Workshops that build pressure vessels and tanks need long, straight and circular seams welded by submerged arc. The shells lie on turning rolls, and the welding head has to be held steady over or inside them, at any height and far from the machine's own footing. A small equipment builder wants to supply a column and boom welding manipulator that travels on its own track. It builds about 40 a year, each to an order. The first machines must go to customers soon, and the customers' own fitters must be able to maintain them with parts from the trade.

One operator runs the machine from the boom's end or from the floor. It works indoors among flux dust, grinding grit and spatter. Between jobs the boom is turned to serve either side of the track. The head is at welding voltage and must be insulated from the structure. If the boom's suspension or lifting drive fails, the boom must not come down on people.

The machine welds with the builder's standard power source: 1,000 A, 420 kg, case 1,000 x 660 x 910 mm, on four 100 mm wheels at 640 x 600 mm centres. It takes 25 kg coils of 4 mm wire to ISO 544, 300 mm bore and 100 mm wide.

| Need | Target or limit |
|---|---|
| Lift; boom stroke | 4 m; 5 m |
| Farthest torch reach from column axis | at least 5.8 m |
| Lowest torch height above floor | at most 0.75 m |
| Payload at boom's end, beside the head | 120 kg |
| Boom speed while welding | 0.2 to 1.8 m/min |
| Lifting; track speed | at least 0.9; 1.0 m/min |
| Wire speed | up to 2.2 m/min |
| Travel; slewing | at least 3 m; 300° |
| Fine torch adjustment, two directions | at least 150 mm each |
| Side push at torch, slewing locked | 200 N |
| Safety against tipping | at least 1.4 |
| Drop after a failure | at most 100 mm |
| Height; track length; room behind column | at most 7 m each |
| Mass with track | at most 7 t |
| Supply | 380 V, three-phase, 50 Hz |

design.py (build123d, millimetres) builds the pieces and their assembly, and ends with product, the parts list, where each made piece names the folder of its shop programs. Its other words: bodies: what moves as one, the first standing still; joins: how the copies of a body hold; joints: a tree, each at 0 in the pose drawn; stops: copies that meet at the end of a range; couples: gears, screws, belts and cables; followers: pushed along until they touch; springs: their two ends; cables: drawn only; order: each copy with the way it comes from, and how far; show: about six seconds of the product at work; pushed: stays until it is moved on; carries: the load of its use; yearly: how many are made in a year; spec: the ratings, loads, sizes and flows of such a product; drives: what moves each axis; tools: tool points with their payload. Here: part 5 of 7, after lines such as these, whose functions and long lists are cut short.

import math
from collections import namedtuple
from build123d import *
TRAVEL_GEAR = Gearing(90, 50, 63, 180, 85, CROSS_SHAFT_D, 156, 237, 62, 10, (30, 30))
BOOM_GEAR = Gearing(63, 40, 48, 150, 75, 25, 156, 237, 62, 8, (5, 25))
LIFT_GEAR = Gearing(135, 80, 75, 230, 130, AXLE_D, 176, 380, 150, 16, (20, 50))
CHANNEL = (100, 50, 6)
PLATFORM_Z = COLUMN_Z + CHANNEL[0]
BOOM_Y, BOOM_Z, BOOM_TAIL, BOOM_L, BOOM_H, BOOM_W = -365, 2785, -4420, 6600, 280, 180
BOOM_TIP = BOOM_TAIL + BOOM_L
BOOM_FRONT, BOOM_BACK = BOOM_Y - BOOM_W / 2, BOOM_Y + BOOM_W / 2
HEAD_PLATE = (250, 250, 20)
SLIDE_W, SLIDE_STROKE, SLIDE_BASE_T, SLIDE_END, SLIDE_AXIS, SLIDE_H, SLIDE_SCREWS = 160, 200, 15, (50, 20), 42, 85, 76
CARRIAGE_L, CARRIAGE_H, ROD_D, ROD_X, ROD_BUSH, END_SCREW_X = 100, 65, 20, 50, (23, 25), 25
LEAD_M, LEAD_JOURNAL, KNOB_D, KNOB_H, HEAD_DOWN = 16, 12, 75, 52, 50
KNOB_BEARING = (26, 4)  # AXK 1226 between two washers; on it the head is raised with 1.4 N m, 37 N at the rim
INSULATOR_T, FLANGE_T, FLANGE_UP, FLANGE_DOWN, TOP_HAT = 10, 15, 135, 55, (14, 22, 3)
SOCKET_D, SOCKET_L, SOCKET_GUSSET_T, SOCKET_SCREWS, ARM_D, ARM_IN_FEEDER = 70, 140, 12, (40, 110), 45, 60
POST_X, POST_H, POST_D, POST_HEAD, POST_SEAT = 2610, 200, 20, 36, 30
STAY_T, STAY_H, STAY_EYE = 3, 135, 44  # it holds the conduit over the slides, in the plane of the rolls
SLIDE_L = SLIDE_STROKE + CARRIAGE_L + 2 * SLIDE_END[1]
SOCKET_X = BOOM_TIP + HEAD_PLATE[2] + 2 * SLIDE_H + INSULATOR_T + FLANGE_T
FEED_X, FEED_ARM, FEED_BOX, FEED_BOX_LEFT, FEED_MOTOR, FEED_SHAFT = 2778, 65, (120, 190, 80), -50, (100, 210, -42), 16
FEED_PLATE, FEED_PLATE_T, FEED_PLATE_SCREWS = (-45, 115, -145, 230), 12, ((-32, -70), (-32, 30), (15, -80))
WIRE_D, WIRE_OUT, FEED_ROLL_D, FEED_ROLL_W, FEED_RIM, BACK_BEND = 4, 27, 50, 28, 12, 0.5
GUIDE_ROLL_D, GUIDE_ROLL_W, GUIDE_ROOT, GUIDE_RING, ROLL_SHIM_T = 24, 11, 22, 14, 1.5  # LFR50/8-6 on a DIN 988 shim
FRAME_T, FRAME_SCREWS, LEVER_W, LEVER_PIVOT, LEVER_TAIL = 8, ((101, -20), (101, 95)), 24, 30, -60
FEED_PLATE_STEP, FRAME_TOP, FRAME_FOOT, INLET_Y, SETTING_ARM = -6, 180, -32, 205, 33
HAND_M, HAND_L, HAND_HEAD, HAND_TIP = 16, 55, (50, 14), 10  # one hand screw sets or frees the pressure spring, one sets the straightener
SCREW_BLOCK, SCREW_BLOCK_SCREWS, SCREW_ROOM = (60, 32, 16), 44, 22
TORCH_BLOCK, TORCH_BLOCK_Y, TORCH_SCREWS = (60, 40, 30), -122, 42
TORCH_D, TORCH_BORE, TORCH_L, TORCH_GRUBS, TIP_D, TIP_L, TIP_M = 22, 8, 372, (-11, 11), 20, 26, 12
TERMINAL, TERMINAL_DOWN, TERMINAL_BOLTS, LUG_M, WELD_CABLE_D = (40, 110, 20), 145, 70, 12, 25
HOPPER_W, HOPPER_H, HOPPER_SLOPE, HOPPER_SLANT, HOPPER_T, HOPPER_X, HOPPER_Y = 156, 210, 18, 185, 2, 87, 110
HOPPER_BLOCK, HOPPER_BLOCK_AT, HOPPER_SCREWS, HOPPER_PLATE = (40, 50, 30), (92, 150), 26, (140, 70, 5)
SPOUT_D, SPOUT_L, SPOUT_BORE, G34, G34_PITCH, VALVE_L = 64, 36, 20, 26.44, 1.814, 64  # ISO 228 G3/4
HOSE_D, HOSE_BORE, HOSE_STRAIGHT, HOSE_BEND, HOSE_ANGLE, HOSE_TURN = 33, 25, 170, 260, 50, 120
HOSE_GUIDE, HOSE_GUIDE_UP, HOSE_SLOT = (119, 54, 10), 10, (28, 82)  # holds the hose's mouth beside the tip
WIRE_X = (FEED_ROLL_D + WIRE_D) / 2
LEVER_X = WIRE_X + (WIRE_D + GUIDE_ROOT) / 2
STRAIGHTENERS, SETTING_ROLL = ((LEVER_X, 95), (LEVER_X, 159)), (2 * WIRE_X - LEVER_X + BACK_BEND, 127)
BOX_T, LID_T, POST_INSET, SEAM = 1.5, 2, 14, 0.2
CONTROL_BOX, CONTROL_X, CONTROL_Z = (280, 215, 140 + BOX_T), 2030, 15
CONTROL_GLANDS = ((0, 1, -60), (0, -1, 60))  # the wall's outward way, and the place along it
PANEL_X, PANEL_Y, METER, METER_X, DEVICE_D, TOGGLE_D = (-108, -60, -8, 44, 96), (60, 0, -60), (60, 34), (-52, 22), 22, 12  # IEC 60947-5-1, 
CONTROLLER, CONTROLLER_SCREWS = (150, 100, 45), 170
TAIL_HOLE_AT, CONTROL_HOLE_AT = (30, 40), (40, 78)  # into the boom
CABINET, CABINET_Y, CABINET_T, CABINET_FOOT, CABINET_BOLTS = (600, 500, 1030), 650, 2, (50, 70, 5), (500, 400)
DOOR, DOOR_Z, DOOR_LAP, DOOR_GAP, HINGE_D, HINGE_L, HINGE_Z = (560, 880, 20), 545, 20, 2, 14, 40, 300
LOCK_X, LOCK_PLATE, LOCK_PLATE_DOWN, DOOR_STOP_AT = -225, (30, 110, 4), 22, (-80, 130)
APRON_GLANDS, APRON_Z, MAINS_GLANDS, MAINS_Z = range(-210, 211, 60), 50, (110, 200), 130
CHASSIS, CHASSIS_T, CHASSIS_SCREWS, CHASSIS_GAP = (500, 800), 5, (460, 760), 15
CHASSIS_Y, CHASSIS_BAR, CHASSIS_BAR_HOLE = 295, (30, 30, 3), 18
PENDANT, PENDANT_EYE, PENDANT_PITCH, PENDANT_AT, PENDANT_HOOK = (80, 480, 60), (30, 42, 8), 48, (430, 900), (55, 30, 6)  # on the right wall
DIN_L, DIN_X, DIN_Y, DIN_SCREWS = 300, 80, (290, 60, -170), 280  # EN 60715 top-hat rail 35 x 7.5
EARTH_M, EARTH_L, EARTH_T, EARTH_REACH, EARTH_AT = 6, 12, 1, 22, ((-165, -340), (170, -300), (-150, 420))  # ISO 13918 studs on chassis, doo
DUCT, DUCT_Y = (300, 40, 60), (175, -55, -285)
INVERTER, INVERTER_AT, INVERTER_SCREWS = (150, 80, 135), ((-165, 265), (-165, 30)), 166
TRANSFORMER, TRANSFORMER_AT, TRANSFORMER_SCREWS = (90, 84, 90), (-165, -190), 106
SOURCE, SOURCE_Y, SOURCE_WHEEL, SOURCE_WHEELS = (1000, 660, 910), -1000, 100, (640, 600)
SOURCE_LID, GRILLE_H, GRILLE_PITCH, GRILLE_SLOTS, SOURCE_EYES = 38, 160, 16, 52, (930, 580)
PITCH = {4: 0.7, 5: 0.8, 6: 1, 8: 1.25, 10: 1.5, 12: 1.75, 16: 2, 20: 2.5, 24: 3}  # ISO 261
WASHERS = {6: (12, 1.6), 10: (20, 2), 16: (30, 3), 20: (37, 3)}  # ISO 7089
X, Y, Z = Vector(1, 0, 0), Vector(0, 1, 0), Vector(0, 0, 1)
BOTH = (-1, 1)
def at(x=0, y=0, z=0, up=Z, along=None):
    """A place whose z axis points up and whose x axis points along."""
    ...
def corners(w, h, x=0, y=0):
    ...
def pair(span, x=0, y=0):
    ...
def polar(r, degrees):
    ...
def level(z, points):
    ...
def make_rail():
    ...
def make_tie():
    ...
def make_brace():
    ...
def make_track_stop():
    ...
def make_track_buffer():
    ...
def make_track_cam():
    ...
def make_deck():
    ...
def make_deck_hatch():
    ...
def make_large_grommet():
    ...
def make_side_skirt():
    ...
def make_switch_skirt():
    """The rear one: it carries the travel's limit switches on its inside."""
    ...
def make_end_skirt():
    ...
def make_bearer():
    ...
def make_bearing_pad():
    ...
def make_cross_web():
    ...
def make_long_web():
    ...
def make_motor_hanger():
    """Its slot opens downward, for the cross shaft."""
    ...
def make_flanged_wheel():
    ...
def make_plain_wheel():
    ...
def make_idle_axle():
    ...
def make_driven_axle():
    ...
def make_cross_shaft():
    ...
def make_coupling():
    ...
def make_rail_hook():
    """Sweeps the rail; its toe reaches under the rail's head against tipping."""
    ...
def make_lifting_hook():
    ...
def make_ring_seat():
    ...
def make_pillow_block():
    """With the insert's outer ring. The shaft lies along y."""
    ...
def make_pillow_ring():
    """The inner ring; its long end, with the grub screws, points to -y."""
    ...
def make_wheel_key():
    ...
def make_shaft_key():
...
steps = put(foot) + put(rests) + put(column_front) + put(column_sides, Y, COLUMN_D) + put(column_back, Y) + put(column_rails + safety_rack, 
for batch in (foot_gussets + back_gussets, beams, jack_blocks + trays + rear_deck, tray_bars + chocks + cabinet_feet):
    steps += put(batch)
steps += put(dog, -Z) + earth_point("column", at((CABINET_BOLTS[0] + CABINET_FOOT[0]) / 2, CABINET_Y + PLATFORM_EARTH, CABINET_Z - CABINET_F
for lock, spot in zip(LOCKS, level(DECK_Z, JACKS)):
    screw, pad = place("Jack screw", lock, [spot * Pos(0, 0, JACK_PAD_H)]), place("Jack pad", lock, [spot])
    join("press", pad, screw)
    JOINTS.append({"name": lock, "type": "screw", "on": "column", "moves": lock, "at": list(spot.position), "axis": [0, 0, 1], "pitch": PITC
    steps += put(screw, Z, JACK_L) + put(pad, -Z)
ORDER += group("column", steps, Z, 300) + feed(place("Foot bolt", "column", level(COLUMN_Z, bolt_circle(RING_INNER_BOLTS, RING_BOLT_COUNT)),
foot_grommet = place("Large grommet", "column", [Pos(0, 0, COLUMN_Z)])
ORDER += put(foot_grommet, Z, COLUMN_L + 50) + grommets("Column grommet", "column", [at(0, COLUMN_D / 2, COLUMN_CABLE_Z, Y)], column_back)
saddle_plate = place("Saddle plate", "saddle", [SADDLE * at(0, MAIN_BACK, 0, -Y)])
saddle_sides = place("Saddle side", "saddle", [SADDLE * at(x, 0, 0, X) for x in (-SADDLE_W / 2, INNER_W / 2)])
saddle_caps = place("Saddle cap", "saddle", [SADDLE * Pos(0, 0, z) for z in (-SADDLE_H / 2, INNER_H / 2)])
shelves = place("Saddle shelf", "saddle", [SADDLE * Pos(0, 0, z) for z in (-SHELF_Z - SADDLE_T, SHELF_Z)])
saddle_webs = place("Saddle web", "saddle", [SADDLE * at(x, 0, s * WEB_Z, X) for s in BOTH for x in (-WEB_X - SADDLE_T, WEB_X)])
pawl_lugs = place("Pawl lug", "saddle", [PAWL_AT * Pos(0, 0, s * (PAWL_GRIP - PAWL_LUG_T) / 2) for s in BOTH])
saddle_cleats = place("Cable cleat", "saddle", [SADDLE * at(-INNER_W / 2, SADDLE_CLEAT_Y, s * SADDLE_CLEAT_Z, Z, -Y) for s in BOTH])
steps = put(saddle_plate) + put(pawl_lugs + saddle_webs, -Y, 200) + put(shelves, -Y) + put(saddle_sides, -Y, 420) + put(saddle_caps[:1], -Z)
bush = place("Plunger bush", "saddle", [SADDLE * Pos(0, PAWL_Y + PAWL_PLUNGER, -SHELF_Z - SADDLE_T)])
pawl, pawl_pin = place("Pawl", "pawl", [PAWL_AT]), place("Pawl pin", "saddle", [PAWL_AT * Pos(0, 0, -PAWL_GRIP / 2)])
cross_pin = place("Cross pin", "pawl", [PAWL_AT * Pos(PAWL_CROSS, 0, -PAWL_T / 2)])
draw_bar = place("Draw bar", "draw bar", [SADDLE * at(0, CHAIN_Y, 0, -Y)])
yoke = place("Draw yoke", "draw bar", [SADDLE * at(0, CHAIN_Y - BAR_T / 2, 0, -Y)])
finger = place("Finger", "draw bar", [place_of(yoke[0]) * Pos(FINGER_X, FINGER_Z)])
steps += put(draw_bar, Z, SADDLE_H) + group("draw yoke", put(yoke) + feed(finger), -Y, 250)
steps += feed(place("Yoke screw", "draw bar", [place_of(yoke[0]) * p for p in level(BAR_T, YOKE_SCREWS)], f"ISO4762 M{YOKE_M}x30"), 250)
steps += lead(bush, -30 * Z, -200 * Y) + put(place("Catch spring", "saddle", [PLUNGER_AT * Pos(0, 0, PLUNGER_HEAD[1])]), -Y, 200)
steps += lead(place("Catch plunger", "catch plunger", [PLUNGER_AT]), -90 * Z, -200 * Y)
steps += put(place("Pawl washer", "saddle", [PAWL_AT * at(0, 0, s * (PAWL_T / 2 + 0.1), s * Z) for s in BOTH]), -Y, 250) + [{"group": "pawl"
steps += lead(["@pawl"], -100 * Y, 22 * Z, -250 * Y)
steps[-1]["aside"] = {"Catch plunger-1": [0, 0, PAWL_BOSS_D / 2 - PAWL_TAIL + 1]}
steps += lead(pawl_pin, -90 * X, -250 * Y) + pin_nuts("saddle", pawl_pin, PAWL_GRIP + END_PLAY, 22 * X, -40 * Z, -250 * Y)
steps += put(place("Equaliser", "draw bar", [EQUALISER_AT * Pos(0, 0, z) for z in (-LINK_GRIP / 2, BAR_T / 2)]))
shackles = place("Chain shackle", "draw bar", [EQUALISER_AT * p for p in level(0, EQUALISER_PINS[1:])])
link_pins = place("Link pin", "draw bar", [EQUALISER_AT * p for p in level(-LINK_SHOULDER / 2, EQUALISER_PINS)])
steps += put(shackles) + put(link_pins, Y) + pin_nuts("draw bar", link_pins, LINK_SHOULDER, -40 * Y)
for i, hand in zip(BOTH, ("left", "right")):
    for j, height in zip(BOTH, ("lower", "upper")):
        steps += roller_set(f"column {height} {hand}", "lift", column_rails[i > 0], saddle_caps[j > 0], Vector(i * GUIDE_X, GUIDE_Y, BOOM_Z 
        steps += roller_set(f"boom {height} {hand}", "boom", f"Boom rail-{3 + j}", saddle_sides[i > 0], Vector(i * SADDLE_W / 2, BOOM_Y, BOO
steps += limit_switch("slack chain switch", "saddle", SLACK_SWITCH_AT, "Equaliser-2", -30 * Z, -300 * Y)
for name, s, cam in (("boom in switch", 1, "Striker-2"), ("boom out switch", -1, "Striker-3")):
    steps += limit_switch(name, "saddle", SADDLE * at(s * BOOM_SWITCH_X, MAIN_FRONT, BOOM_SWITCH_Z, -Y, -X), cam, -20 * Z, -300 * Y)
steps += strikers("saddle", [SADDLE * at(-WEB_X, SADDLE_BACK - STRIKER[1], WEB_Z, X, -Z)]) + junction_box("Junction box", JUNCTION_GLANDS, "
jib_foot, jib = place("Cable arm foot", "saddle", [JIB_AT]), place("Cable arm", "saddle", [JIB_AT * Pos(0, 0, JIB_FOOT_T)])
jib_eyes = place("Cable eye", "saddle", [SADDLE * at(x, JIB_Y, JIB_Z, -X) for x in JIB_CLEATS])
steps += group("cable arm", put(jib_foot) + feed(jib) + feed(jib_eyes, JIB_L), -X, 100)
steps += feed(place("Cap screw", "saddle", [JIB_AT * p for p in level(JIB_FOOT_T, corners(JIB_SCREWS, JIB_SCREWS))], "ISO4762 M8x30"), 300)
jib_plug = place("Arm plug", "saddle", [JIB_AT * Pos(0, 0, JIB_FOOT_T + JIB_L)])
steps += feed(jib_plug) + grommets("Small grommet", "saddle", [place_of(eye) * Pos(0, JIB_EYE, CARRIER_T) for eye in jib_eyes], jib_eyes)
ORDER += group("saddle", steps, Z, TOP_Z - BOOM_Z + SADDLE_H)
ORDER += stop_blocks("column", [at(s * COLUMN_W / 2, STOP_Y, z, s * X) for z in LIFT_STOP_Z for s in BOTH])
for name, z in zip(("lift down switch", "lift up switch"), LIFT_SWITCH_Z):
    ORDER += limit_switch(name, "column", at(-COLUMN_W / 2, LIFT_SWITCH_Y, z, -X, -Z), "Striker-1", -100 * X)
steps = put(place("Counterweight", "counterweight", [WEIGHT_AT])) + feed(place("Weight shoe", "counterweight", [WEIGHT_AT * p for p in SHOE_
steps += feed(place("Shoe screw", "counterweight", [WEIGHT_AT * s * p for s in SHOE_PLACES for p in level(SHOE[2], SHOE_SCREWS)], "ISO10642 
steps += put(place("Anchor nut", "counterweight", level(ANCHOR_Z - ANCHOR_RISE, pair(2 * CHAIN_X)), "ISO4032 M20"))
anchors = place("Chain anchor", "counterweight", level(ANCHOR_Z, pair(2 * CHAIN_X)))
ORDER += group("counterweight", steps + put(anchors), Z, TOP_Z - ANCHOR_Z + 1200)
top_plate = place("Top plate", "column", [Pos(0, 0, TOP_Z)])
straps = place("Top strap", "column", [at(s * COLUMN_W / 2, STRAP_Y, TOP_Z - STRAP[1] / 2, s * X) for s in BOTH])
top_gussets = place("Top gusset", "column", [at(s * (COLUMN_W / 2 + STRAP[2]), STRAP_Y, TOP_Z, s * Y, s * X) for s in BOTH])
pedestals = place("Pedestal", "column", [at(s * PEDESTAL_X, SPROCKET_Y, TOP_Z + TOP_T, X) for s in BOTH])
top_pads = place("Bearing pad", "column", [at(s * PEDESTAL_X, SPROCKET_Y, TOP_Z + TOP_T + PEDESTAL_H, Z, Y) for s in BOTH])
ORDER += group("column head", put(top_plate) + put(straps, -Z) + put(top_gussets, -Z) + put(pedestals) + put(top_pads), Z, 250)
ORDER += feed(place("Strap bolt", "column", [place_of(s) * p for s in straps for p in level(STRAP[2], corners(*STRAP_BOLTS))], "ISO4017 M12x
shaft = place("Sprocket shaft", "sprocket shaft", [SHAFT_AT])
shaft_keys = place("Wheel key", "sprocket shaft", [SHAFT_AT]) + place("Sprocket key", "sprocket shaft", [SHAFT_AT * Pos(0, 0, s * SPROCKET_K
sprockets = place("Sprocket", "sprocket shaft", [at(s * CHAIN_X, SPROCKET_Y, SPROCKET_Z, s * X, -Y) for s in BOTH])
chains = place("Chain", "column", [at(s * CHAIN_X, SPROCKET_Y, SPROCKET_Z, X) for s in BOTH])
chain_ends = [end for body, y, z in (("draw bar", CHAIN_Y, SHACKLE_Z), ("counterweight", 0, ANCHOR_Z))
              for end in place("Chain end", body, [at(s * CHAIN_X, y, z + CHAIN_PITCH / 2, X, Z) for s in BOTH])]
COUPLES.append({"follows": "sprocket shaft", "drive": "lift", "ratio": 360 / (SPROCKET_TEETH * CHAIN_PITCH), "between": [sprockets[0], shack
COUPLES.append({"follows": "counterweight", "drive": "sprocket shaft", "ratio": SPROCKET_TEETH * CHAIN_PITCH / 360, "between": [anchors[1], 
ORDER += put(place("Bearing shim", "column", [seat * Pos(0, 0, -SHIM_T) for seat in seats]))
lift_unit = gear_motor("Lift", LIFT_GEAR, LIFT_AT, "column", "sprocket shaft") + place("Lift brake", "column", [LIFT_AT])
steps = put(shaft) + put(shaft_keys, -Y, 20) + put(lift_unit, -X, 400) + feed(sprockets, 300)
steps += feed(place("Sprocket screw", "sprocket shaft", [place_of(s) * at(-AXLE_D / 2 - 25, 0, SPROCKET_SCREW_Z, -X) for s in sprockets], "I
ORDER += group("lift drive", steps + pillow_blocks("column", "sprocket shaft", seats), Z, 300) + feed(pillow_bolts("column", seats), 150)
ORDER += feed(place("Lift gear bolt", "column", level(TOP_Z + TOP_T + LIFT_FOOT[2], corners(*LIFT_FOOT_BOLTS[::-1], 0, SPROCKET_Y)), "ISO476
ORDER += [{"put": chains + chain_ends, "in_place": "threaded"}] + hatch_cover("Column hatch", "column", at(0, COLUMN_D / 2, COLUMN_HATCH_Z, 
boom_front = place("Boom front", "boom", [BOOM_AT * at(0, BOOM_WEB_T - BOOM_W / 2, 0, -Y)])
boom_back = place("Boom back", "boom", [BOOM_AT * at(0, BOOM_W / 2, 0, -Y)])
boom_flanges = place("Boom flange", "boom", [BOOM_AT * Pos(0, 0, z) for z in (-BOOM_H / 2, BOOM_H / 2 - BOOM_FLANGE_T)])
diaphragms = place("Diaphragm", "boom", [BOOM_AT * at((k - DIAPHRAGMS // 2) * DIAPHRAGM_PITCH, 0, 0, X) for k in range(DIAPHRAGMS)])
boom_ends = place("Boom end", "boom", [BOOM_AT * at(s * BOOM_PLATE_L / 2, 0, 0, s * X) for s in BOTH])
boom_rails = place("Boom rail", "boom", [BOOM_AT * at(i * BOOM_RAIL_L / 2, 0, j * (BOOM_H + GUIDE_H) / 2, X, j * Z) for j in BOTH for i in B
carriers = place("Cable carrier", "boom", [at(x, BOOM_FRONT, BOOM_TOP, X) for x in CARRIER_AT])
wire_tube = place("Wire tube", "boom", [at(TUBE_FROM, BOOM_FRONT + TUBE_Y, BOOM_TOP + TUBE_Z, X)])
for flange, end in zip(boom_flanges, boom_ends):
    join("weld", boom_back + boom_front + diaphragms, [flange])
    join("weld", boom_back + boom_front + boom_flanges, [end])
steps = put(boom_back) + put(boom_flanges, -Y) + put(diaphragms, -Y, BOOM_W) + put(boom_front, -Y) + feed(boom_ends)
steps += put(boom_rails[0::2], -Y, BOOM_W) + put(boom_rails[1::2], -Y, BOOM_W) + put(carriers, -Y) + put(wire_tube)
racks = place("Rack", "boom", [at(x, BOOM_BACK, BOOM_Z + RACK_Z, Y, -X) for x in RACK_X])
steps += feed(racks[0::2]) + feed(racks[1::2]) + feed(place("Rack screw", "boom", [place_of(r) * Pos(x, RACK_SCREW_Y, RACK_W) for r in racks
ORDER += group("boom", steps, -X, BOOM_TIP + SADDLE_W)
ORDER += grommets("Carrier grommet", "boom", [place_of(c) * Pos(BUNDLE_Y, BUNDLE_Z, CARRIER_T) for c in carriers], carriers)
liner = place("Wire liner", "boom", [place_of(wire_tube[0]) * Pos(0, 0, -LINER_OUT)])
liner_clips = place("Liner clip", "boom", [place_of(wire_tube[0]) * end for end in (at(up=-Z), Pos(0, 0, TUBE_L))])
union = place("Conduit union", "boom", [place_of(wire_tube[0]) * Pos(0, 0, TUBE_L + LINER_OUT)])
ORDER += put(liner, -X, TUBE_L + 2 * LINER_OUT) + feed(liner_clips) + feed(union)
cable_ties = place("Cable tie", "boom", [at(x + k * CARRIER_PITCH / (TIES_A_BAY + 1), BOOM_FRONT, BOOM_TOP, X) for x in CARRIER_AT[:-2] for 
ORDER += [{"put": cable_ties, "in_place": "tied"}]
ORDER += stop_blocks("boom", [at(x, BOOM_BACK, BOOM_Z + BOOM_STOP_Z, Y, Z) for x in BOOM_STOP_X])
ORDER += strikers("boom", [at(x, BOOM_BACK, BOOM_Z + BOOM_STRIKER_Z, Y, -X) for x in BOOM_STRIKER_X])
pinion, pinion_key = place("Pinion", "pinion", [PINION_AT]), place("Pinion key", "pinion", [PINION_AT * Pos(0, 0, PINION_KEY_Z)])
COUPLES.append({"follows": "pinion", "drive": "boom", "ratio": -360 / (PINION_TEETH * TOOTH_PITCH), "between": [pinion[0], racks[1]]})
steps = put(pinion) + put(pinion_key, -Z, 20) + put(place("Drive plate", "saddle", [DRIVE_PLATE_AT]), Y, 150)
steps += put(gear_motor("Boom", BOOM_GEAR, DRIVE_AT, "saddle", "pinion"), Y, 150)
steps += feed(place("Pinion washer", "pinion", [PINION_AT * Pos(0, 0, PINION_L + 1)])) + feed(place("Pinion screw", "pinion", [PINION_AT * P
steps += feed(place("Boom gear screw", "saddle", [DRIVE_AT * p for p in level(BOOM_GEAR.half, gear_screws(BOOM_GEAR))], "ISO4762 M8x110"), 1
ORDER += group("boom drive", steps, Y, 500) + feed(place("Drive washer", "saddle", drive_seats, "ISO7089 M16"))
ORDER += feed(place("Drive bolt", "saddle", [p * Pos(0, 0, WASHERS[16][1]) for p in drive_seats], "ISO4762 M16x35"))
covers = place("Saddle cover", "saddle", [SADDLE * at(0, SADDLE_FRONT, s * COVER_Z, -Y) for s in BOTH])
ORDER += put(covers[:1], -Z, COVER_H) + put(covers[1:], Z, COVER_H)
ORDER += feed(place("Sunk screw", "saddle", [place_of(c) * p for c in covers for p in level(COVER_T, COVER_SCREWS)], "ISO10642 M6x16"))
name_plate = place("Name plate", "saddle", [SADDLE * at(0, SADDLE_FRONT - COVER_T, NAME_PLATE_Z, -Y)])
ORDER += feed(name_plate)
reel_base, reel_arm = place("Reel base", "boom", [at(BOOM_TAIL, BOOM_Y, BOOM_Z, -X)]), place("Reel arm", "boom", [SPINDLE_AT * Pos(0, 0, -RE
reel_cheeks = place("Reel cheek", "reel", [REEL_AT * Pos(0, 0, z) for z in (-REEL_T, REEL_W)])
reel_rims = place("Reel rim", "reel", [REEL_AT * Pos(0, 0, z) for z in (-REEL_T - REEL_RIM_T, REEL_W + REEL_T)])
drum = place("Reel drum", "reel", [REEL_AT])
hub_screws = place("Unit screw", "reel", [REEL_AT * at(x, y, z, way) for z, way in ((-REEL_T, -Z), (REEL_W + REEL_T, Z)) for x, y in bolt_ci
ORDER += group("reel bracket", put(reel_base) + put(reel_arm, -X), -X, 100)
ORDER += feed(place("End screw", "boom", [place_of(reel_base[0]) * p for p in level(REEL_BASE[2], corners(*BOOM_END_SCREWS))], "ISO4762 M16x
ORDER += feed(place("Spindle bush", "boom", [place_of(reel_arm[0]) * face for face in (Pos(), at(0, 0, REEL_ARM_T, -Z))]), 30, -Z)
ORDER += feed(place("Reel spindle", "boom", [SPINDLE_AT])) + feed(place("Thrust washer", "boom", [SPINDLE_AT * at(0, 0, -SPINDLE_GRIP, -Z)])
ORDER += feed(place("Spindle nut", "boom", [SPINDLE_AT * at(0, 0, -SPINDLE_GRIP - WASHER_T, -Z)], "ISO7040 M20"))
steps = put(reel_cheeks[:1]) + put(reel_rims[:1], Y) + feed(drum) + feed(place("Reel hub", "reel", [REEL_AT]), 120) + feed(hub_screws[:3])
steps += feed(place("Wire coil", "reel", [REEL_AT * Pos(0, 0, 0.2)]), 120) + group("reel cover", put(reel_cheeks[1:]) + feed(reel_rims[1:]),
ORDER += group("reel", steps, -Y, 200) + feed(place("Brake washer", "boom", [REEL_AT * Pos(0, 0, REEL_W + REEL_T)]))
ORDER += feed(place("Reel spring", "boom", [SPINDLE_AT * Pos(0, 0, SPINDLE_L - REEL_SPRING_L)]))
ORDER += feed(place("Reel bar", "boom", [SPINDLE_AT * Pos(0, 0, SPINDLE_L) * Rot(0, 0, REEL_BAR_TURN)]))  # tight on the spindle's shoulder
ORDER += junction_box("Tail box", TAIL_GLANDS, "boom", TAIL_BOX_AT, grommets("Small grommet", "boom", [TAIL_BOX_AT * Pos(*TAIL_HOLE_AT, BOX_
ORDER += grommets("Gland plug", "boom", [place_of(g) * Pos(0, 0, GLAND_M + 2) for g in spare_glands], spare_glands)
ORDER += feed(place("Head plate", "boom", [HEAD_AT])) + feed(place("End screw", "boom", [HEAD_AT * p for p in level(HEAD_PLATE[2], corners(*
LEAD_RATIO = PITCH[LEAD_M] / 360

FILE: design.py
def head_slide(name, on, body, spot, shift):
    """The knob is at the -y end; shift: how far the carriage stands from the middle."""
    run, out, knob_body, travel = Plane(spot).y_dir, Plane(spot).z_dir, f"{name} knob", (-SLIDE_STROKE / 2 - shift, SLIDE_STROKE / 2 - shift)
    screw_at = spot * at(0, 0, SLIDE_AXIS, -Y)
    knob_at = screw_at * Pos(0, 0, SLIDE_L / 2 + KNOB_BEARING[1] + 0.02)
    carriage, screw = place("Carriage", body, [spot * Pos(0, shift)]), place("Lead screw", knob_body, [screw_at])
    hinge(knob_body, on, screw_at, range=[end / LEAD_RATIO for end in travel])  # the thread's lead of 2.5 degrees locks itself
    slide(name, body, on, screw_at.position, run, travel)
    bushes = place("Rod bush", body, [spot * at(i * ROD_X, shift + j * (CARRIAGE_L / 2 - ROD_BUSH[1]), SLIDE_AXIS, j * Y) for i, j in corners(2, 2)])
    ends = place("Slide end", on, [spot * Pos(0, s * (SLIDE_L - SLIDE_END[1]) / 2) for s in BOTH])
    join("press", bushes, carriage)  # a wrapped bush is 0.05 over until it is pressed in; drawn as fitted
    COUPLES.append({"follows": name, "drive": knob_body, "ratio": LEAD_RATIO, "between": carriage + screw})
    build = put(carriage) + feed(bushes) + put(screw, -run, SLIDE_L) + put(ends[:1], -run) + put(ends[1:], run)
    build += put(place("Slide rod", on, [screw_at * Pos(s * ROD_X, 0) for s in BOTH]), run, SLIDE_L + 10)
    build += feed(place("Grub screw", on, [place_of(e) * p for e in ends for p in level(SLIDE_AXIS + ROD_D / 2 + 12, pair(2 * ROD_X))], "ISO4026 M8x12"))
    build += feed(place("Knob bearing", on, [screw_at * Pos(0, 0, SLIDE_L / 2)]))
    build += feed(place("Slide knob", knob_body, [knob_at])) + feed(place("Grub screw", knob_body, [knob_at * at(LEAD_JOURNAL / 2 + 12, 0, KNOB_SCREW_Z, X)]))
    base = feed(place("Slide base", on, [spot])) + feed(place("Base screw", on, [spot * p for p in level(SLIDE_BASE_T, corners(SLIDE_SCREWS, SLIDE_SCREWS))], "ISO10642 M10x30"))
    return base + group(name, build, out, 100) + feed(place("Slide end screw", on, [spot * p for p in level(END_TOP, END_SCREWS)], "ISO4762 M8x60"), 80)


ORDER += head_slide("cross slide", "boom", "cross carriage", at(BOOM_TIP + HEAD_PLATE[2], BOOM_Y, BOOM_Z, X, -Z), 0)
ORDER += head_slide("height slide", "cross carriage", "head", at(BOOM_TIP + HEAD_PLATE[2] + SLIDE_H, BOOM_Y, BOOM_Z, X, -Y), HEAD_DOWN)

# ---- Arm, wire feeder, torch and hopper
ARM_Z = BOOM_Z - HEAD_DOWN
FLANGE_AT, SOCKET_AT = at(SOCKET_X - FLANGE_T, BOOM_Y, ARM_Z, X), at(SOCKET_X, BOOM_Y, ARM_Z, X, -Y)
FEED_AT = at(FEED_X, BOOM_Y - FEED_BOX[2] / 2, ARM_Z - FEED_ARM, -Y)
FRAME_AT = FEED_AT * Pos(0, 0, FEED_PLATE_T)
TORCH_AT = FEED_AT * at(WIRE_X, TORCH_BLOCK_Y - TORCH_BLOCK[1] / 2, WIRE_OUT, Y)
HOPPER_AT = FEED_AT * at(HOPPER_X, HOPPER_Y, FEED_PLATE_T + FRAME_T + HOPPER_BLOCK[2] + HOPPER_PLATE[2] + HOPPER_W / 2, Y)
VALVE_AT = HOPPER_AT * Pos(0, 0, -HOPPER_DROP - SPOUT_L + SPOUT_THREAD - VALVE_L / 2)
flange, socket = place("Socket flange", "head", [FLANGE_AT]), place("Arm socket", "head", [SOCKET_AT])
socket_gusset = place("Socket gusset", "head", [at(SOCKET_X, BOOM_Y, ARM_Z + SOCKET_D / 2, -Y)])
join("weld", socket + socket_gusset, flange)
join("weld", socket_gusset, socket)
ORDER += feed(place("Insulator", "head", [FLANGE_AT * Pos(0, 0, -INSULATOR_T)])) + group("arm socket", put(flange) + put(socket, X) + put(socket_gusset), X, 50)
top_hats = [FLANGE_AT * at(x, y, FLANGE_T, -Z) for x, y in corners(SLIDE_SCREWS, SLIDE_SCREWS)]
ORDER += put(place("Insulating bush", "head", top_hats), X) + feed(place("Flange washer", "head", [p * at(0, 0, -TOP_HAT[2], -Z) for p in top_hats], "ISO7089 M10"))
ORDER += feed(place("Flange screw", "head", [p * at(0, 0, -TOP_HAT[2] - WASHERS[10][1], -Z) for p in top_hats], "ISO4762 M10x45"))
ORDER += put(place("Head arm", "head", [at(SOCKET_X + ARM_L / 2, BOOM_Y, ARM_Z, X, Z)]), X, 200)
ORDER += feed(place("Set screw", "head", [SOCKET_AT * at(ARM_D / 2 + 16, 0, z, X) for z in SOCKET_SCREWS])) + feed(place("Wire post", "head", [Pos(POST_X, BOOM_Y, ARM_Z + ARM_D / 2)]))
ORDER += feed(place("Grub screw", "head", [at(POST_X, BOOM_Y - (POST_D / 2 - 0.1) - 12, ARM_Z, -Y)]))
STAY_AT = Pos(POST_X, BOOM_Y, ARM_Z + ARM_D / 2 + POST_H)
stay = place("Conduit stay", "head", [STAY_AT])
ORDER += put(stay) + put(place("Stay screw", "head", [STAY_AT * Pos(0, 0, STAY_T)], "ISO4762 M8x20")) + grommets("Small grommet", "head", [STAY_AT * STAY_EYE_AT], stay)
hinge("wire feed", "head", FEED_AT)
ORDER += put(place("Feed motor", "head", [FEED_AT]) + place("Feed shaft", "wire feed", [FEED_AT]), X, 300)
ORDER += feed(place("Set screw", "head", [FEED_AT * at(x, y, -(FEED_BOX[2] + ARM_D) / 2 - 16, -Z) for x, y in FEEDER_GRUBS]))
ORDER += feed(place("Feeder plate", "head", [FEED_AT])) + feed(place("Feeder screw", "head", [FRAME_AT * p for p in level(0, FEED_PLATE_SCREWS)], "ISO10642 M6x20"))
ORDER += feed(place("Feed roll", "wire feed", [FEED_AT * Pos(0, 0, FEED_ROLL_Z)]))
ORDER += feed(place("Grub screw", "wire feed", [FEED_AT * at(-FEED_FLAT - 12, 0, FEED_ROLL_Z + FEED_GRUB_Z, -X)]))
ORDER += feed(place("Straightener frame", "head", [FRAME_AT])) + feed(place("Frame screw", "head", [FRAME_AT * p for p in level(FRAME_T, FRAME_SCREWS)], "ISO4762 M6x16"))
hinge("pressure lever", "head", FRAME_AT * Pos(LEVER_X, LEVER_PIVOT), range=[-5.5, 2.5], holds_by="load")  # from no wire to 5 mm; the wire holds it against its spring
ORDER += feed(place("Pressure lever", "pressure lever", [FRAME_AT * Pos(LEVER_X, 0)]))
ORDER += feed(place("Roll shim", "head", [FRAME_AT * Pos(LEVER_X, LEVER_PIVOT, FRAME_T + 0.1)])) + feed(place("Lever screw", "head", [FRAME_AT * Pos(LEVER_X, LEVER_PIVOT)]))
FEED_SPRING_AT = FRAME_AT * at(LEVER_X + LEVER_W / 2, LEVER_TAIL, FRAME_T / 2, X)
ORDER += put(place("Feed spring", "head", [FEED_SPRING_AT]), -Y, 40)
SETTING_PIVOT = FRAME_AT * Pos(*SETTING_ROLL) * Pos(0, SETTING_ARM)
hinge("straightener arm", "head", SETTING_PIVOT, range=[-4.5, 3])  # the wire holds it against its screw
ORDER += feed(place("Straightener arm", "straightener arm", [FRAME_AT * Pos(*SETTING_ROLL)]))
ORDER += feed(place("Roll shim", "head", [SETTING_PIVOT * Pos(0, 0, FRAME_T + 0.1)])) + feed(place("Lever screw", "head", [SETTING_PIVOT]))
# Seven turns out free the pressure roll for threading; the spring stays on the lever's nose and the screw's tip
for body, spot, shoulder, turns in (("pressure screw", SCREW_BLOCKS[0], FEED_PLATE[1] - SPRING_SEAT_X, (-1, 7)),
                                    ("straightener screw", SCREW_BLOCKS[1], SETTING_ROLL[0] - LEVER_W / 2 - HAND_TIP - FEED_PLATE_STEP, (-0.75, 1.25))):
    ORDER += feed(place("Screw block", "head", [FEED_AT * spot]))
    ORDER += feed(place("Block screw", "head", [FEED_AT * spot * p for p in level(SCREW_BLOCK[2], SCREW_BLOCK_HOLES)], "ISO4762 M6x25"))
    ORDER += feed(place("Hand screw", body, [FEED_AT * spot * at(0, 0, -shoulder, -Z)]), 80, -Z)
    hinge(body, "head", FEED_AT * spot, type="screw", pitch=PITCH[HAND_M], range=[360 * n for n in turns])
ROLLS = {"pressure roll": ("pressure lever", (LEVER_X, 0)), "straightener 1": ("head", STRAIGHTENERS[0]), "straightener 2": ("straightener arm", SETTING_ROLL), "straightener 3": ("head", STRAIGHTENERS[1])}
for body, (on, point) in ROLLS.items():
    spot = Pos(*point, FRAME_T)
    hinge(body, on, FRAME_AT * spot)
    roll_at = FRAME_AT * spot * Pos(0, 0, ROLL_SHIM_T)
    ORDER += feed(place("Roll shim", on, [FRAME_AT * spot])) + feed(place("Guide roll ring", on, [roll_at]) + place("Guide roll", body, [roll_at]))
    ORDER += feed(place("Roll screw", on, [roll_at * Pos(0, 0, GUIDE_ROLL_W)], "ISO4762 M8x20"))
ORDER += feed(place("Torch block", "head", [FRAME_AT * Pos(WIRE_X, y) for y in (TORCH_BLOCK_Y, INLET_Y)]))
ORDER += feed(place("Torch screw", "head", [FRAME_AT * p for p in level(TORCH_BLOCK[2], TORCH_SCREW_AT)], "ISO4762 M6x40"))
contact_tube, terminal = place("Contact tube", "head", [TORCH_AT]), place("Torch terminal", "head", [TORCH_AT * Pos(0, 0, -TERMINAL_DOWN)])
join("solder", terminal, contact_tube)  # silver brazed by torch, not soft soldered
ORDER += group("torch", put(contact_tube) + put(terminal, Z, 200), -Z, 50) + put(place("Contact tip", "head", [TORCH_AT * Pos(0, 0, -TORCH_L)]), -Z, 30)
INLET_AT = FEED_AT * at(WIRE_X, INLET_Y - TORCH_BLOCK[1] / 2, WIRE_OUT, Y)
ORDER += feed(place("Inlet nozzle", "head", [INLET_AT]))
ORDER += feed(place("Grub screw", "head", [FEED_AT * at(WIRE_X - TORCH_D / 2 - 12, y + dy, WIRE_OUT, -X) for y in (TORCH_BLOCK_Y, INLET_Y) for dy in TORCH_GRUBS]))
LUGS = [TORCH_AT * Pos(0, s * TERMINAL_BOLTS / 2, TERMINAL[2] - TERMINAL_DOWN) for s in BOTH]

ORDER += feed(place("Cable lug", "head", LUGS), 20) + feed(place("Lug washer", "head", [p * Pos(0, 0, LUG_PALM) for p in LUGS]), 20)
ORDER += feed(place("Lug bolt", "head", [p * Pos(0, 0, LUG_PALM + LUG_WASHER_T) for p in LUGS], f"ISO4017 M{LUG_M}x25"), 30)
walls = place("Hopper wall", "head", [HOPPER_AT * Rot(0, 0, 90 * k) for k in range(4)])
spout, hopper_block = place("Hopper spout", "head", [HOPPER_AT * Pos(0, 0, -HOPPER_DROP)]), place("Hopper block", "head", [FRAME_AT * Pos(*HOPPER_BLOCK_AT, FRAME_T)])
join("weld", walls, walls[1:] + walls[:1])
join("weld", walls, spout)
hopper_plate = place("Hopper plate", "head", [FRAME_AT * Pos(HOPPER_X, HOPPER_BLOCK_AT[1], FRAME_T + HOPPER_BLOCK[2])])
join("weld", hopper_block + walls[2:3], hopper_plate)
hinge("flux valve", "head", VALVE_AT * at(up=-Y), range=[0, 90], holds_by=["Flux valve-1", "Valve lever-1"])
steps = feed(walls, 50, -Y) + put(spout, -Z) + put(hopper_plate, Y) + put(hopper_block, Y)
steps += put(place("Flux valve", "head", [VALVE_AT]) + place("Valve lever", "flux valve", [VALVE_AT]), -Z, 30)
ORDER += group("hopper", steps, -Y, 100) + feed(place("Hopper screw", "head", [FEED_AT * at(x, y, 0, -Z) for x, y in HOPPER_SCREW_AT], "ISO4762 M8x30"))
HOSE_AT = VALVE_AT * Pos(0, 0, -VALVE_L / 2 - 1)
hose, hose_clip = place("Flux hose", "head", [HOSE_AT * Rot(0, 0, HOSE_TURN)]), place("Hose clip", "head", [HOSE_AT * Pos(0, 0, -16)])
join("press", hose, ["Flux valve-1"])
join("clamp", hose_clip, hose)
GUIDE_AT = TORCH_AT * Pos(0, 0, HOSE_GUIDE_UP - TORCH_L) * Rot(0, 0, HOSE_TURN + 180)
steps = put(hose) + put(hose_clip) + put(place("Hose guide", "head", [GUIDE_AT]), Vector(*polar(1, HOSE_TURN), -1).normalized(), 70)
ORDER += group("flux hose", steps, -Z, 60) + feed(place("Guide screw", "head", [GUIDE_AT * at(-HOSE_GUIDE[1] / 2, 0, HOSE_GUIDE[2] / 2, -X)], "ISO4026 M5x16"))

# ---- Control box
CONTROL_AT = at(CONTROL_X, BOOM_FRONT, BOOM_Z + CONTROL_Z, -Y)
PANEL_AT = CONTROL_AT * Pos(0, 0, CONTROL_BOX[2])
ORDER += wall_box("boom", CONTROL_AT, "Control box", CONTROL_BOX, CONTROL_GLANDS, "Long standoff", "Feed controller", CONTROLLER_SCREWS)
ORDER += grommets("Small grommet", "boom", [CONTROL_AT * Pos(*CONTROL_HOLE_AT, BOX_T)], boom_front)
panel = place("Control panel", "boom", [PANEL_AT])
meters = place("Panel meter", "boom", [PANEL_AT * Pos(x, PANEL_Y[0], LID_T) for x in METER_X])
join("snap", meters, panel)
toggles = [PANEL_AT * p for p in level(LID_T, TOGGLE_AT)]
steps = put(panel) + feed(meters) + put(place("Toggle switch", "boom", toggles), Y) + feed(place("Toggle nut", "boom", toggles))
for piece, points in (("Selector switch", SELECTOR_AT), ("Potentiometer", POTENTIOMETER_AT), ("Push button", BUTTON_AT), ("Emergency stop", STOP_BUTTON_AT)):
    steps += feed(place(piece, "boom", [PANEL_AT * p for p in level(LID_T, points)]))
steps += put(place("Device nut", "boom", [PANEL_AT * p for p in level(-5, DEVICE_AT)]), Y, 60)
ORDER += group("control panel", steps, -Y, 60) + lid_screws("boom", PANEL_AT, CONTROL_BOX)

# ---- Cabinet
CABINET_AT = Pos(0, CABINET_Y, CABINET_Z)
FACES = {"door": CABINET_AT, "service door": CABINET_AT * Pos(0, CABINET_D) * Rot(0, 0, 180)}
DOOR_AT = at(0, -DOOR_GAP - DOOR[2], DOOR_Z, -Y)
HINGES = [Pos(DOOR[0] / 2 + HINGE_D / 2 + DOOR_GAP, -HINGE_D / 2 - DOOR_GAP, DOOR_Z + s * HINGE_Z) for s in BOTH]
CHASSIS_AT = CABINET_AT * at(0, CHASSIS_Y, DOOR_Z, Y, -X)  # on its face
HOOK_AT = CABINET_AT * at(CABINET_W / 2, *PENDANT_AT, -Y)
floor, roof = (place(piece, "column", [CABINET_AT * Pos(0, CABINET_D / 2, z)]) for piece, z in (("Cabinet floor", 0), ("Cabinet roof", CABINET_H - CABINET_T)))
shell, front = place("Cabinet shell", "column", [CABINET_AT]), place("Cabinet front", "column", [CABINET_AT * at(0, CABINET_T, 0, -Y)])
front_pins, rear_pins = (place("Hinge pin half", "column", [face * p for p in HINGES]) for face in FACES.values())
chassis_bars = place("Chassis bar", "column", [CHASSIS_AT * at(0, s * CHASSIS_SCREWS[1] / 2 - CHASSIS_BAR_HOLE, -CHASSIS_T - CHASSIS_GAP, -X, Y) for s in BOTH])
pendant_hook = place("Pendant hook", "column", [HOOK_AT])
join("weld", floor + roof + front + rear_pins + chassis_bars + pendant_hook, shell)
join("weld", floor + roof + front_pins, front)
steps = put(shell) + put(chassis_bars, -Y, CABINET_D) + put(floor, -Z) + put(roof) + put(front, -Y) + put(front_pins, -Y) + put(rear_pins, Y) + put(pendant_hook, X)
ORDER += group("cabinet", steps, Z, 100)
ORDER += feed(place("Cabinet bolt", "column", [place_of(floor[0]) * p for p in level(CABINET_T, corners(*CABINET_BOLTS))], "ISO4017 M8x20"))
for x, y in corners(*CABINET_BOLTS):
    ORDER += lead(place("Cabinet nut", "column", [place_of(floor[0]) * at(x, y, -CABINET_FOOT[2], -Z)], "ISO7040 M8"), -20 * Z, y / 2 * Y)
foot_plugs = place("Foot plug", "column", [place_of(f) * at(0, 0, s * CABINET_D / 2, s * Z) for f in cabinet_feet for s in BOTH])
join("press", foot_plugs, cabinet_feet)
ORDER += feed(foot_plugs, 30) + earth_point("column", CABINET_AT * Pos(*EARTH_AT[2], CABINET_T), floor, "Bonding lug")
APRON_PLACES = [CABINET_AT * at(x, 0, APRON_Z, -Y) for x in APRON_GLANDS]
for spots, way, piece in ((APRON_PLACES, -Y, "Gland"), ([CABINET_AT * PENDANT_GLAND], Y, "Gland"), ([CABINET_AT * p for p in MAINS_PLACES], -Y, "Mains gland")):
    ORDER += cable_glands("column", spots, CABINET_T, [300 * Z, 300 * way], piece)
MAIN_SWITCH_AT = CABINET_AT * ISOLATOR_PLACE
ORDER += lead(place("Isolator", "column", [MAIN_SWITCH_AT]), -100 * X, -250 * Y) + feed(place("Isolator handle", "column", [MAIN_SWITCH_AT]))
ORDER += feed(place("Unit screw", "column", [MAIN_SWITCH_AT * p for p in level(LID_T, ISOLATOR_HOLES)]))
chassis_posts = place("Chassis standoff", "column", [CHASSIS_AT * p for p in level(-CHASSIS_T - CHASSIS_GAP, corners(*CHASSIS_SCREWS))])
ORDER += feed(chassis_posts) + feed(place("Chassis nut", "column", [place_of(p) * at(0, 0, -CHASSIS_BAR[2], -Z) for p in chassis_posts], "ISO4032 M5"))
din_rails = place("Din rail", "column", [CHASSIS_AT * Pos(DIN_X, y) for y in DIN_Y])
units = place("Wiring duct", "column", [CHASSIS_AT * Pos(DIN_X, y) for y in DUCT_Y]) + place("Inverter", "column", [CHASSIS_AT * at(*p, along=Y) for p in INVERTER_AT])
units += place("Transformer", "column", [CHASSIS_AT * at(*TRANSFORMER_AT, along=Y)])
chassis = place("Chassis plate", "column", [CHASSIS_AT * Pos(0, 0, -CHASSIS_T)])
steps = put(chassis) + earth_point("column", CHASSIS_AT * Pos(*EARTH_AT[0]), chassis, "Bonding lug") + feed(din_rails + units)
steps += feed(place("Unit screw", "column", [CHASSIS_AT * p for p in level(1, DIN_SCREW_AT) + level(2, DUCT_SCREW_AT) + level(EAR_T, UNIT_SCREW_AT)]), 150)
for piece, (row, along, *_) in SWITCHGEAR.items():
    devices = place(piece, "column", [place_of(din_rails[row]) * Pos(x, 0) for x in along])
    join("snap", devices, din_rails[row:row + 1])
    steps += feed(devices, 100)
ORDER += group("chassis", steps, Y, CABINET_D) + feed(place("Lid screw", "column", [CHASSIS_AT * p for p in level(0, corners(*CHASSIS_SCREWS))]))
for (body, face), swing in zip(FACES.items(), (50, 120)):  # the column is in the first one's way
    lock, door_at, side, inward = f"{body} lock", face * DOOR_AT, Plane(face).x_dir, Plane(face).y_dir
    lock_at = door_at * Pos(LOCK_X, 0)
    door, hinge_sockets = place("Cabinet door", body, [door_at * Rot(180, 0, 0)]), place("Hinge socket half", body, [face * p for p in HINGES])
    lock_parts = place("Lock body", body, [lock_at]) + place("Lock spindle", lock, [lock_at])
    hinge(body, "column", face * HINGES[0], range=[0, swing], holds_by="hand", lifts_off=True)
    hinge(lock, body, lock_at, range=[-90, 0], holds_by=lock_parts)
    join("weld", hinge_sockets, door)
    steps = put(door) + put(hinge_sockets, side) + earth_point(body, door_at * at(*EARTH_AT[1], -CABINET_T, -Z), door)
    steps += feed(lock_parts) + feed(place("Emergency stop", body, [door_at * Pos(*DOOR_STOP_AT)]))
    steps += put(place("Device nut", body, [door_at * p for p in level(-CABINET_T - 5, [(LOCK_X, 0), DOOR_STOP_AT])]), inward, 60) + put(place("Lock tongue", lock, [lock_at]), inward, 20)
    steps += feed(place("Tongue screw", lock, [lock_at * at(0, 0, TONGUE_Z - 3, -Z)], "ISO7380 M5x10"))
    ORDER += [{"group": body, "steps": steps}, *lead(["@" + body], 30 * Z, -100 * inward, CABINET_W * side)]
PENDANT_PLACE = HOOK_AT * at(PENDANT[2] / 2 + 3, 0, 0, X, -Z)
pendant = place("Pendant", "column", [PENDANT_PLACE])
join("linked", pendant, pendant_hook)
ORDER += lead(pendant, 17 * Z, 100 * X)

# ---- Welding power source
SOURCE_AT = Pos(0, SOURCE_Y, PLATFORM_Z + CHANNEL[2] + SOURCE_WHEEL + 2)
source_wheels = place("Source wheel", "column", [SOURCE_AT * at(x, y, -SOURCE_WHEEL / 2 - 2, Y) for y, x in corners(*SOURCE_WHEELS[::-1])])
join("rests", source_wheels, trays)
ORDER += put(place("Power source", "column", [SOURCE_AT]) + place("Source transformer", "column", [SOURCE_AT]) + source_wheels)
ORDER += feed(place("Eye bolt", "column", [SOURCE_AT * p for p in level(SOURCE[2], corners(*SOURCE_EYES))]))
WORK_CLAMP_AT = Pos(1900, -1300)  # on the floor at the return lead's end
ORDER += put(place("Work clamp", "track", [WORK_CLAMP_AT]))

def copies(piece, shape):
    return [spot * shape for spot in PLACES[piece]]


if __name__ == "__main__":
    assembly = Compound(children=[
        *copies("Tie", make_tie()),  # Tie
        *copies("Rail", make_rail()),  # Rail
        *copies("Brace", make_brace()),  # Brace
        *copies("Track stop", make_track_stop()),  # Track stop
        *copies("Track buffer", make_track_buffer()),  # Track buffer
        *copies("Track cam", make_track_cam()),  # Track cam
        *copies("Deck", make_deck()),  # Deck
        *copies("Side skirt", make_side_skirt()),  # Side skirt
        *copies("Switch skirt", make_switch_skirt()),  # Switch skirt
        *copies("End skirt", make_end_skirt()),  # End skirt
        *copies("Bearer", make_bearer()),  # Bearer
        *copies("Bearing pad", make_bearing_pad()),  # Bearing pad
        *copies("Cross web", make_cross_web()),  # Cross web
        *copies("Long web", make_long_web()),  # Long web
        *copies("Motor hanger", make_motor_hanger()),  # Motor hanger
        *copies("Lifting hook", make_lifting_hook()),  # Lifting hook
        *copies("Ring seat", make_ring_seat()),  # Ring seat
        *copies("Slew stop peg", make_slew_stop_peg()),  # Slew stop peg
        *copies("Slew stop lever", make_slew_stop_lever()),  # Slew stop lever
        *copies("Slew stop screw", make_slew_stop_screw()),  # Slew stop screw
        *copies("Slew stop nut", fastener(FASTENERS["Slew stop nut"])),  # Slew stop nut
        *copies("Large grommet", make_large_grommet()),  # Large grommet
        *copies("Idle axle", make_idle_axle()),  # Idle axle
        *copies("Wheel key", make_wheel_key()),  # Wheel key
        *copies("Flanged wheel", make_flanged_wheel()),  # Flanged wheel
        *copies("Pillow block", make_pillow_block()),  # Pillow block
        *copies("Pillow ring", make_pillow_ring()),  # Pillow ring
        *copies("Bearing grub", fastener(FASTENERS["Bearing grub"])),  # Bearing grub
        *copies("Pillow bolt", fastener(FASTENERS["Pillow bolt"])),  # Pillow bolt
        *copies("Plain wheel", make_plain_wheel()),  # Plain wheel
        *copies("Cross shaft", make_cross_shaft()),  # Cross shaft
        *copies("Shaft key", make_shaft_key()),  # Shaft key
        *copies("Coupling", make_coupling()),  # Coupling
        *copies("Set screw", fastener(FASTENERS["Set screw"])),  # Set screw
        *copies("Travel gear case", gear_case(TRAVEL_GEAR)),  # Travel gear case
        *copies("Travel motor", motor_stator(TRAVEL_GEAR)),  # Travel motor
        *copies("Travel motor cowl", motor_cowl(TRAVEL_GEAR)),  # Travel motor cowl
        *copies("Travel worm wheel", gear_output(TRAVEL_GEAR)),  # Travel worm wheel
        *copies("Travel worm", gear_worm(TRAVEL_GEAR)),  # Travel worm
        *copies("Travel rotor", motor_rotor(TRAVEL_GEAR)),  # Travel rotor
        *copies("Driven axle", make_driven_axle()),  # Driven axle
        *copies("Travel gear screw", fastener(FASTENERS["Travel gear screw"])),  # Travel gear screw
        *copies("Deck hatch", make_deck_hatch()),  # Deck hatch
        *copies("Sunk screw", fastener(FASTENERS["Sunk screw"])),  # Sunk screw
        *copies("Rail hook", make_rail_hook()),  # Rail hook
        *copies("Hook bolt", fastener(FASTENERS["Hook bolt"])),  # Hook bolt
        *copies("Slewing outer ring", make_slewing_outer_ring()),  # Slewing outer ring
        *copies("Slewing inner ring", make_slewing_inner_ring()),  # Slewing inner ring
        *copies("Ring screw", fastener(FASTENERS["Ring screw"])),  # Ring screw
        *copies("Foot plate", make_foot_plate()),  # Foot plate
        *copies("Column front", make_column_front()),  # Column front
        *copies("Column back", make_column_back()),  # Column back
        *copies("Column left", make_column_left()),  # Column left
        *copies("Column right", make_column_right()),  # Column right
        *copies("Column rail", make_column_rail()),  # Column rail
        *copies("Safety rack", make_safety_rack()),  # Safety rack
        *copies("Foot gusset", make_foot_gusset()),  # Foot gusset
        *copies("Cable cleat", make_cable_cleat()),  # Cable cleat
        *copies("Platform beam", make_platform_beam()),  # Platform beam
        *copies("Wheel tray", make_wheel_tray()),  # Wheel tray
        *copies("Tray bar", make_tray_bar()),  # Tray bar
        *copies("Chock", make_chock()),  # Chock
        *copies("Rear deck", make_rear_deck()),  # Rear deck
        *copies("Cabinet foot", make_cabinet_foot()),  # Cabinet foot
        *copies("Jack block", make_jack_block()),  # Jack block
        *copies("Slew dog", make_slew_dog()),  # Slew dog
        *copies("Weight rest", make_weight_rest()),  # Weight rest
        *copies("Jack screw", make_jack_screw()),  # Jack screw
        *copies("Jack pad", make_jack_pad()),  # Jack pad
        *copies("Foot bolt", fastener(FASTENERS["Foot bolt"])),  # Foot bolt
        *copies("Column grommet", make_column_grommet()),  # Column grommet
        *copies("Saddle plate", make_saddle_plate()),  # Saddle plate
        *copies("Saddle side", make_saddle_side()),  # Saddle side
        *copies("Saddle cap", make_saddle_cap()),  # Saddle cap
        *copies("Saddle shelf", make_saddle_shelf()),  # Saddle shelf
        *copies("Saddle web", make_saddle_web()),  # Saddle web
        *copies("Pawl lug", make_pawl_lug()),  # Pawl lug
        *copies("Plunger bush", make_plunger_bush()),  # Plunger bush
        *copies("Pawl", make_pawl()),  # Pawl
        *copies("Pawl pin", make_pawl_pin()),  # Pawl pin
        *copies("Cross pin", make_cross_pin()),  # Cross pin
        *copies("Draw bar", make_draw_bar()),  # Draw bar
        *copies("Draw yoke", make_draw_yoke()),  # Draw yoke
        *copies("Finger", make_finger()),  # Finger
        *copies("Yoke screw", fastener(FASTENERS["Yoke screw"])),  # Yoke screw
        *copies("Catch spring", make_catch_spring()),  # Catch spring
        *copies("Catch plunger", make_catch_plunger()),  # Catch plunger
        *copies("Pawl washer", make_pawl_washer()),  # Pawl washer
        *copies("Pin washer", make_pin_washer()),  # Pin washer
        *copies("Pin nut", fastener(FASTENERS["Pin nut"])),  # Pin nut
        *copies("Equaliser", make_equaliser()),  # Equaliser
        *copies("Chain shackle", make_chain_shackle()),  # Chain shackle
        *copies("Link pin", make_link_pin()),  # Link pin
        *copies("Housing base", make_housing_base()),  # Housing base
        *copies("Front cheek", make_front_cheek()),  # Front cheek
        *copies("Rear cheek", make_rear_cheek()),  # Rear cheek
        *copies("Housing screw", fastener(FASTENERS["Housing screw"])),  # Housing screw
        *copies("Housing dowel", make_housing_dowel()),  # Housing dowel
        *copies("Edge roller", make_edge_roller()),  # Edge roller
        *copies("Edge needle bearing", make_edge_needle_bearing()),  # Edge needle bearing
        *copies("Edge pin", make_edge_pin()),  # Edge pin
        *copies("Side washer", make_side_washer()),  # Side washer
        *copies("Grease nipple", make_grease_nipple()),  # Grease nipple
        *copies("Thrust washer", fastener(FASTENERS["Thrust washer"])),  # Thrust washer
        *copies("Eccentric nut", fastener(FASTENERS["Eccentric nut"])),  # Eccentric nut
        *copies("Flank roller", make_flank_roller()),  # Flank roller
        *copies("Flank needle bearing", make_flank_needle_bearing()),  # Flank needle bearing
        *copies("Flank pin", make_flank_pin()),  # Flank pin
        *copies("Limit switch", make_limit_switch()),  # Limit switch
        *copies("Switch plunger", make_switch_plunger()),  # Switch plunger
        *copies("Switch screw", fastener(FASTENERS["Switch screw"])),  # Switch screw
        *copies("Striker", make_striker()),  # Striker
        *copies("Striker washer", fastener(FASTENERS["Striker washer"])),  # Striker washer
        *copies("Striker screw", fastener(FASTENERS["Striker screw"])),  # Striker screw
        *copies("Junction box", make_junction_box()),  # Junction box
        *copies("Earth stud", make_earth_stud()),  # Earth stud
        *copies("Earth lug", make_earth_lug()),  # Earth lug
        *copies("Bonding lug", make_bonding_lug()),  # Bonding lug
        *copies("Earth nut", fastener(FASTENERS["Earth nut"])),  # Earth nut
        *copies("Gland nut", make_gland_nut()),  # Gland nut
        *copies("Gland", make_gland()),  # Gland
        *copies("Short standoff", make_short_standoff()),  # Short standoff
        *copies("Terminal strip", make_terminal_strip()),  # Terminal strip
        *copies("Unit screw", fastener(FASTENERS["Unit screw"])),  # Unit screw
        *copies("Junction lid", make_junction_lid()),  # Junction lid
        *copies("Lid screw", fastener(FASTENERS["Lid screw"])),  # Lid screw
        *copies("Cable arm foot", make_cable_arm_foot()),  # Cable arm foot
        *copies("Cable arm", make_cable_arm()),  # Cable arm
        *copies("Cable eye", make_cable_eye()),  # Cable eye
        *copies("Cap screw", fastener(FASTENERS["Cap screw"])),  # Cap screw
        *copies("Arm plug", make_arm_plug()),  # Arm plug
        *copies("Small grommet", make_small_grommet()),  # Small grommet
        *copies("Stop block", make_stop_block()),  # Stop block
        *copies("Stop screw", fastener(FASTENERS["Stop screw"])),  # Stop screw
        *copies("Counterweight", make_counterweight()),  # Counterweight
        *copies("Weight shoe", make_weight_shoe()),  # Weight shoe
        *copies("Shoe screw", fastener(FASTENERS["Shoe screw"])),  # Shoe screw
        *copies("Anchor nut", fastener(FASTENERS["Anchor nut"])),  # Anchor nut
        *copies("Chain anchor", make_chain_anchor()),  # Chain anchor
        *copies("Top plate", make_top_plate()),  # Top plate
        *copies("Top strap", make_top_strap()),  # Top strap
        *copies("Top gusset", make_top_gusset()),  # Top gusset
        *copies("Pedestal", make_pedestal()),  # Pedestal
        *copies("Strap bolt", fastener(FASTENERS["Strap bolt"])),  # Strap bolt
        *copies("Sprocket shaft", make_sprocket_shaft()),  # Sprocket shaft
        *copies("Sprocket key", make_sprocket_key()),  # Sprocket key
        *copies("Sprocket", make_sprocket()),  # Sprocket
        *copies("Chain", make_chain()),  # Chain
        *copies("Chain end", make_chain_end()),  # Chain end
        *copies("Bearing shim", make_bearing_shim()),  # Bearing shim
        *copies("Lift gear case", gear_case(LIFT_GEAR, footed=True)),  # Lift gear case
        *copies("Lift motor", motor_stator(LIFT_GEAR)),  # Lift motor
        *copies("Lift motor cowl", motor_cowl(LIFT_GEAR)),  # Lift motor cowl
        *copies("Lift worm wheel", gear_output(LIFT_GEAR)),  # Lift worm wheel
        *copies("Lift worm", gear_worm(LIFT_GEAR)),  # Lift worm
        *copies("Lift rotor", motor_rotor(LIFT_GEAR)),  # Lift rotor
        *copies("Lift brake", make_lift_brake()),  # Lift brake
        *copies("Sprocket screw", fastener(FASTENERS["Sprocket screw"])),  # Sprocket screw
        *copies("Lift gear bolt", fastener(FASTENERS["Lift gear bolt"])),  # Lift gear bolt
        *copies("Column hatch", make_column_hatch()),  # Column hatch
        *copies("Boom front", make_boom_front()),  # Boom front
        *copies("Boom back", make_boom_back()),  # Boom back
        *copies("Boom flange", make_boom_flange()),  # Boom flange
        *copies("Diaphragm", make_diaphragm()),  # Diaphragm
        *copies("Boom end", make_boom_end()),  # Boom end
        *copies("Boom rail", make_boom_rail()),  # Boom rail
        *copies("Cable carrier", make_cable_carrier()),  # Cable carrier
        *copies("Wire tube", make_wire_tube()),  # Wire tube
        *copies("Rack", make_rack()),  # Rack
        *copies("Rack screw", fastener(FASTENERS["Rack screw"])),  # Rack screw
        *copies("Carrier grommet", make_carrier_grommet()),  # Carrier grommet
        *copies("Wire liner", make_wire_liner()),  # Wire liner
        *copies("Liner clip", make_liner_clip()),  # Liner clip
        *copies("Conduit union", make_conduit_union()),  # Conduit union
        *copies("Cable tie", make_cable_tie()),  # Cable tie
        *copies("Pinion", make_pinion()),  # Pinion
        *copies("Pinion key", make_pinion_key()),  # Pinion key
        *copies("Boom gear case", gear_case(BOOM_GEAR)),  # Boom gear case
        *copies("Boom motor", motor_stator(BOOM_GEAR)),  # Boom motor
        *copies("Boom motor cowl", motor_cowl(BOOM_GEAR)),  # Boom motor cowl
        *copies("Boom worm wheel", gear_output(BOOM_GEAR)),  # Boom worm wheel
        *copies("Boom worm", gear_worm(BOOM_GEAR)),  # Boom worm
        *copies("Boom rotor", motor_rotor(BOOM_GEAR)),  # Boom rotor
        *copies("Pinion washer", make_pinion_washer()),  # Pinion washer
        *copies("Pinion screw", fastener(FASTENERS["Pinion screw"])),  # Pinion screw
        *copies("Boom gear screw", fastener(FASTENERS["Boom gear screw"])),  # Boom gear screw
        *copies("Drive plate", make_drive_plate()),  # Drive plate
        *copies("Drive washer", fastener(FASTENERS["Drive washer"])),  # Drive washer
        *copies("Drive bolt", fastener(FASTENERS["Drive bolt"])),  # Drive bolt
        *copies("Saddle cover", make_saddle_cover()),  # Saddle cover
        *copies("Name plate", make_name_plate()),  # Name plate
        *copies("Reel base", make_reel_base()),  # Reel base
        *copies("Reel arm", make_reel_arm()),  # Reel arm
        *copies("Reel cheek", make_reel_cheek()),  # Reel cheek
        *copies("Reel rim", make_reel_rim()),  # Reel rim
        *copies("Reel drum", make_reel_drum()),  # Reel drum
        *copies("End screw", fastener(FASTENERS["End screw"])),  # End screw
        *copies("Spindle bush", make_spindle_bush()),  # Spindle bush
        *copies("Reel spindle", make_reel_spindle()),  # Reel spindle
        *copies("Spindle nut", fastener(FASTENERS["Spindle nut"])),  # Spindle nut
        *copies("Reel hub", make_reel_hub()),  # Reel hub
        *copies("Wire coil", make_wire_coil()),  # Wire coil
        *copies("Brake washer", make_brake_washer()),  # Brake washer
        *copies("Reel spring", make_reel_spring()),  # Reel spring
        *copies("Reel bar", make_reel_bar()),  # Reel bar
        *copies("Tail box", make_tail_box()),  # Tail box
        *copies("Gland plug", make_gland_plug()),  # Gland plug
        *copies("Head plate", make_head_plate()),  # Head plate
        *copies("Carriage", make_carriage()),  # Carriage
        *copies("Lead screw", make_lead_screw()),  # Lead screw
        *copies("Rod bush", make_rod_bush()),  # Rod bush
        *copies("Slide end", make_slide_end()),  # Slide end
        *copies("Slide rod", make_slide_rod()),  # Slide rod
        *copies("Grub screw", fastener(FASTENERS["Grub screw"])),  # Grub screw
        *copies("Slide knob", make_slide_knob()),  # Slide knob
        *copies("Knob bearing", make_knob_bearing()),  # Knob bearing
        *copies("Slide base", make_slide_base()),  # Slide base
        *copies("Base screw", fastener(FASTENERS["Base screw"])),  # Base screw
        *copies("Slide end screw", fastener(FASTENERS["Slide end screw"])),  # Slide end screw
        *copies("Socket flange", make_socket_flange()),  # Socket flange
        *copies("Arm socket", make_arm_socket()),  # Arm socket
        *copies("Socket gusset", make_socket_gusset()),  # Socket gusset
        *copies("Insulator", make_insulator()),  # Insulator
        *copies("Insulating bush", make_insulating_bush()),  # Insulating bush
        *copies("Flange washer", fastener(FASTENERS["Flange washer"])),  # Flange washer
        *copies("Flange screw", fastener(FASTENERS["Flange screw"])),  # Flange screw
        *copies("Head arm", make_head_arm()),  # Head arm
        *copies("Wire post", make_wire_post()),  # Wire post
        *copies("Conduit stay", make_conduit_stay()),  # Conduit stay
        *copies("Stay screw", fastener(FASTENERS["Stay screw"])),  # Stay screw
        *copies("Feed motor", make_feed_motor()),  # Feed motor
        *copies("Feed shaft", make_feed_shaft()),  # Feed shaft
        *copies("Feeder plate", make_feeder_plate()),  # Feeder plate
        *copies("Feeder screw", fastener(FASTENERS["Feeder screw"])),  # Feeder screw
        *copies("Feed roll", make_feed_roll()),  # Feed roll
        *copies("Straightener frame", make_straightener_frame()),  # Straightener frame
        *copies("Frame screw", fastener(FASTENERS["Frame screw"])),  # Frame screw
        *copies("Pressure lever", make_pressure_lever()),  # Pressure lever
        *copies("Roll shim", make_roll_shim()),  # Roll shim
        *copies("Lever screw", make_lever_screw()),  # Lever screw
        *copies("Feed spring", make_feed_spring()),  # Feed spring
        *copies("Straightener arm", make_straightener_arm()),  # Straightener arm
        *copies("Screw block", make_screw_block()),  # Screw block
        *copies("Block screw", fastener(FASTENERS["Block screw"])),  # Block screw
        *copies("Hand screw", make_hand_screw()),  # Hand screw
        *copies("Guide roll ring", make_guide_roll_ring()),  # Guide roll ring
        *copies("Guide roll", make_guide_roll()),  # Guide roll
        *copies("Roll screw", fastener(FASTENERS["Roll screw"])),  # Roll screw
        *copies("Torch block", make_torch_block()),  # Torch block
        *copies("Torch screw", fastener(FASTENERS["Torch screw"])),  # Torch screw
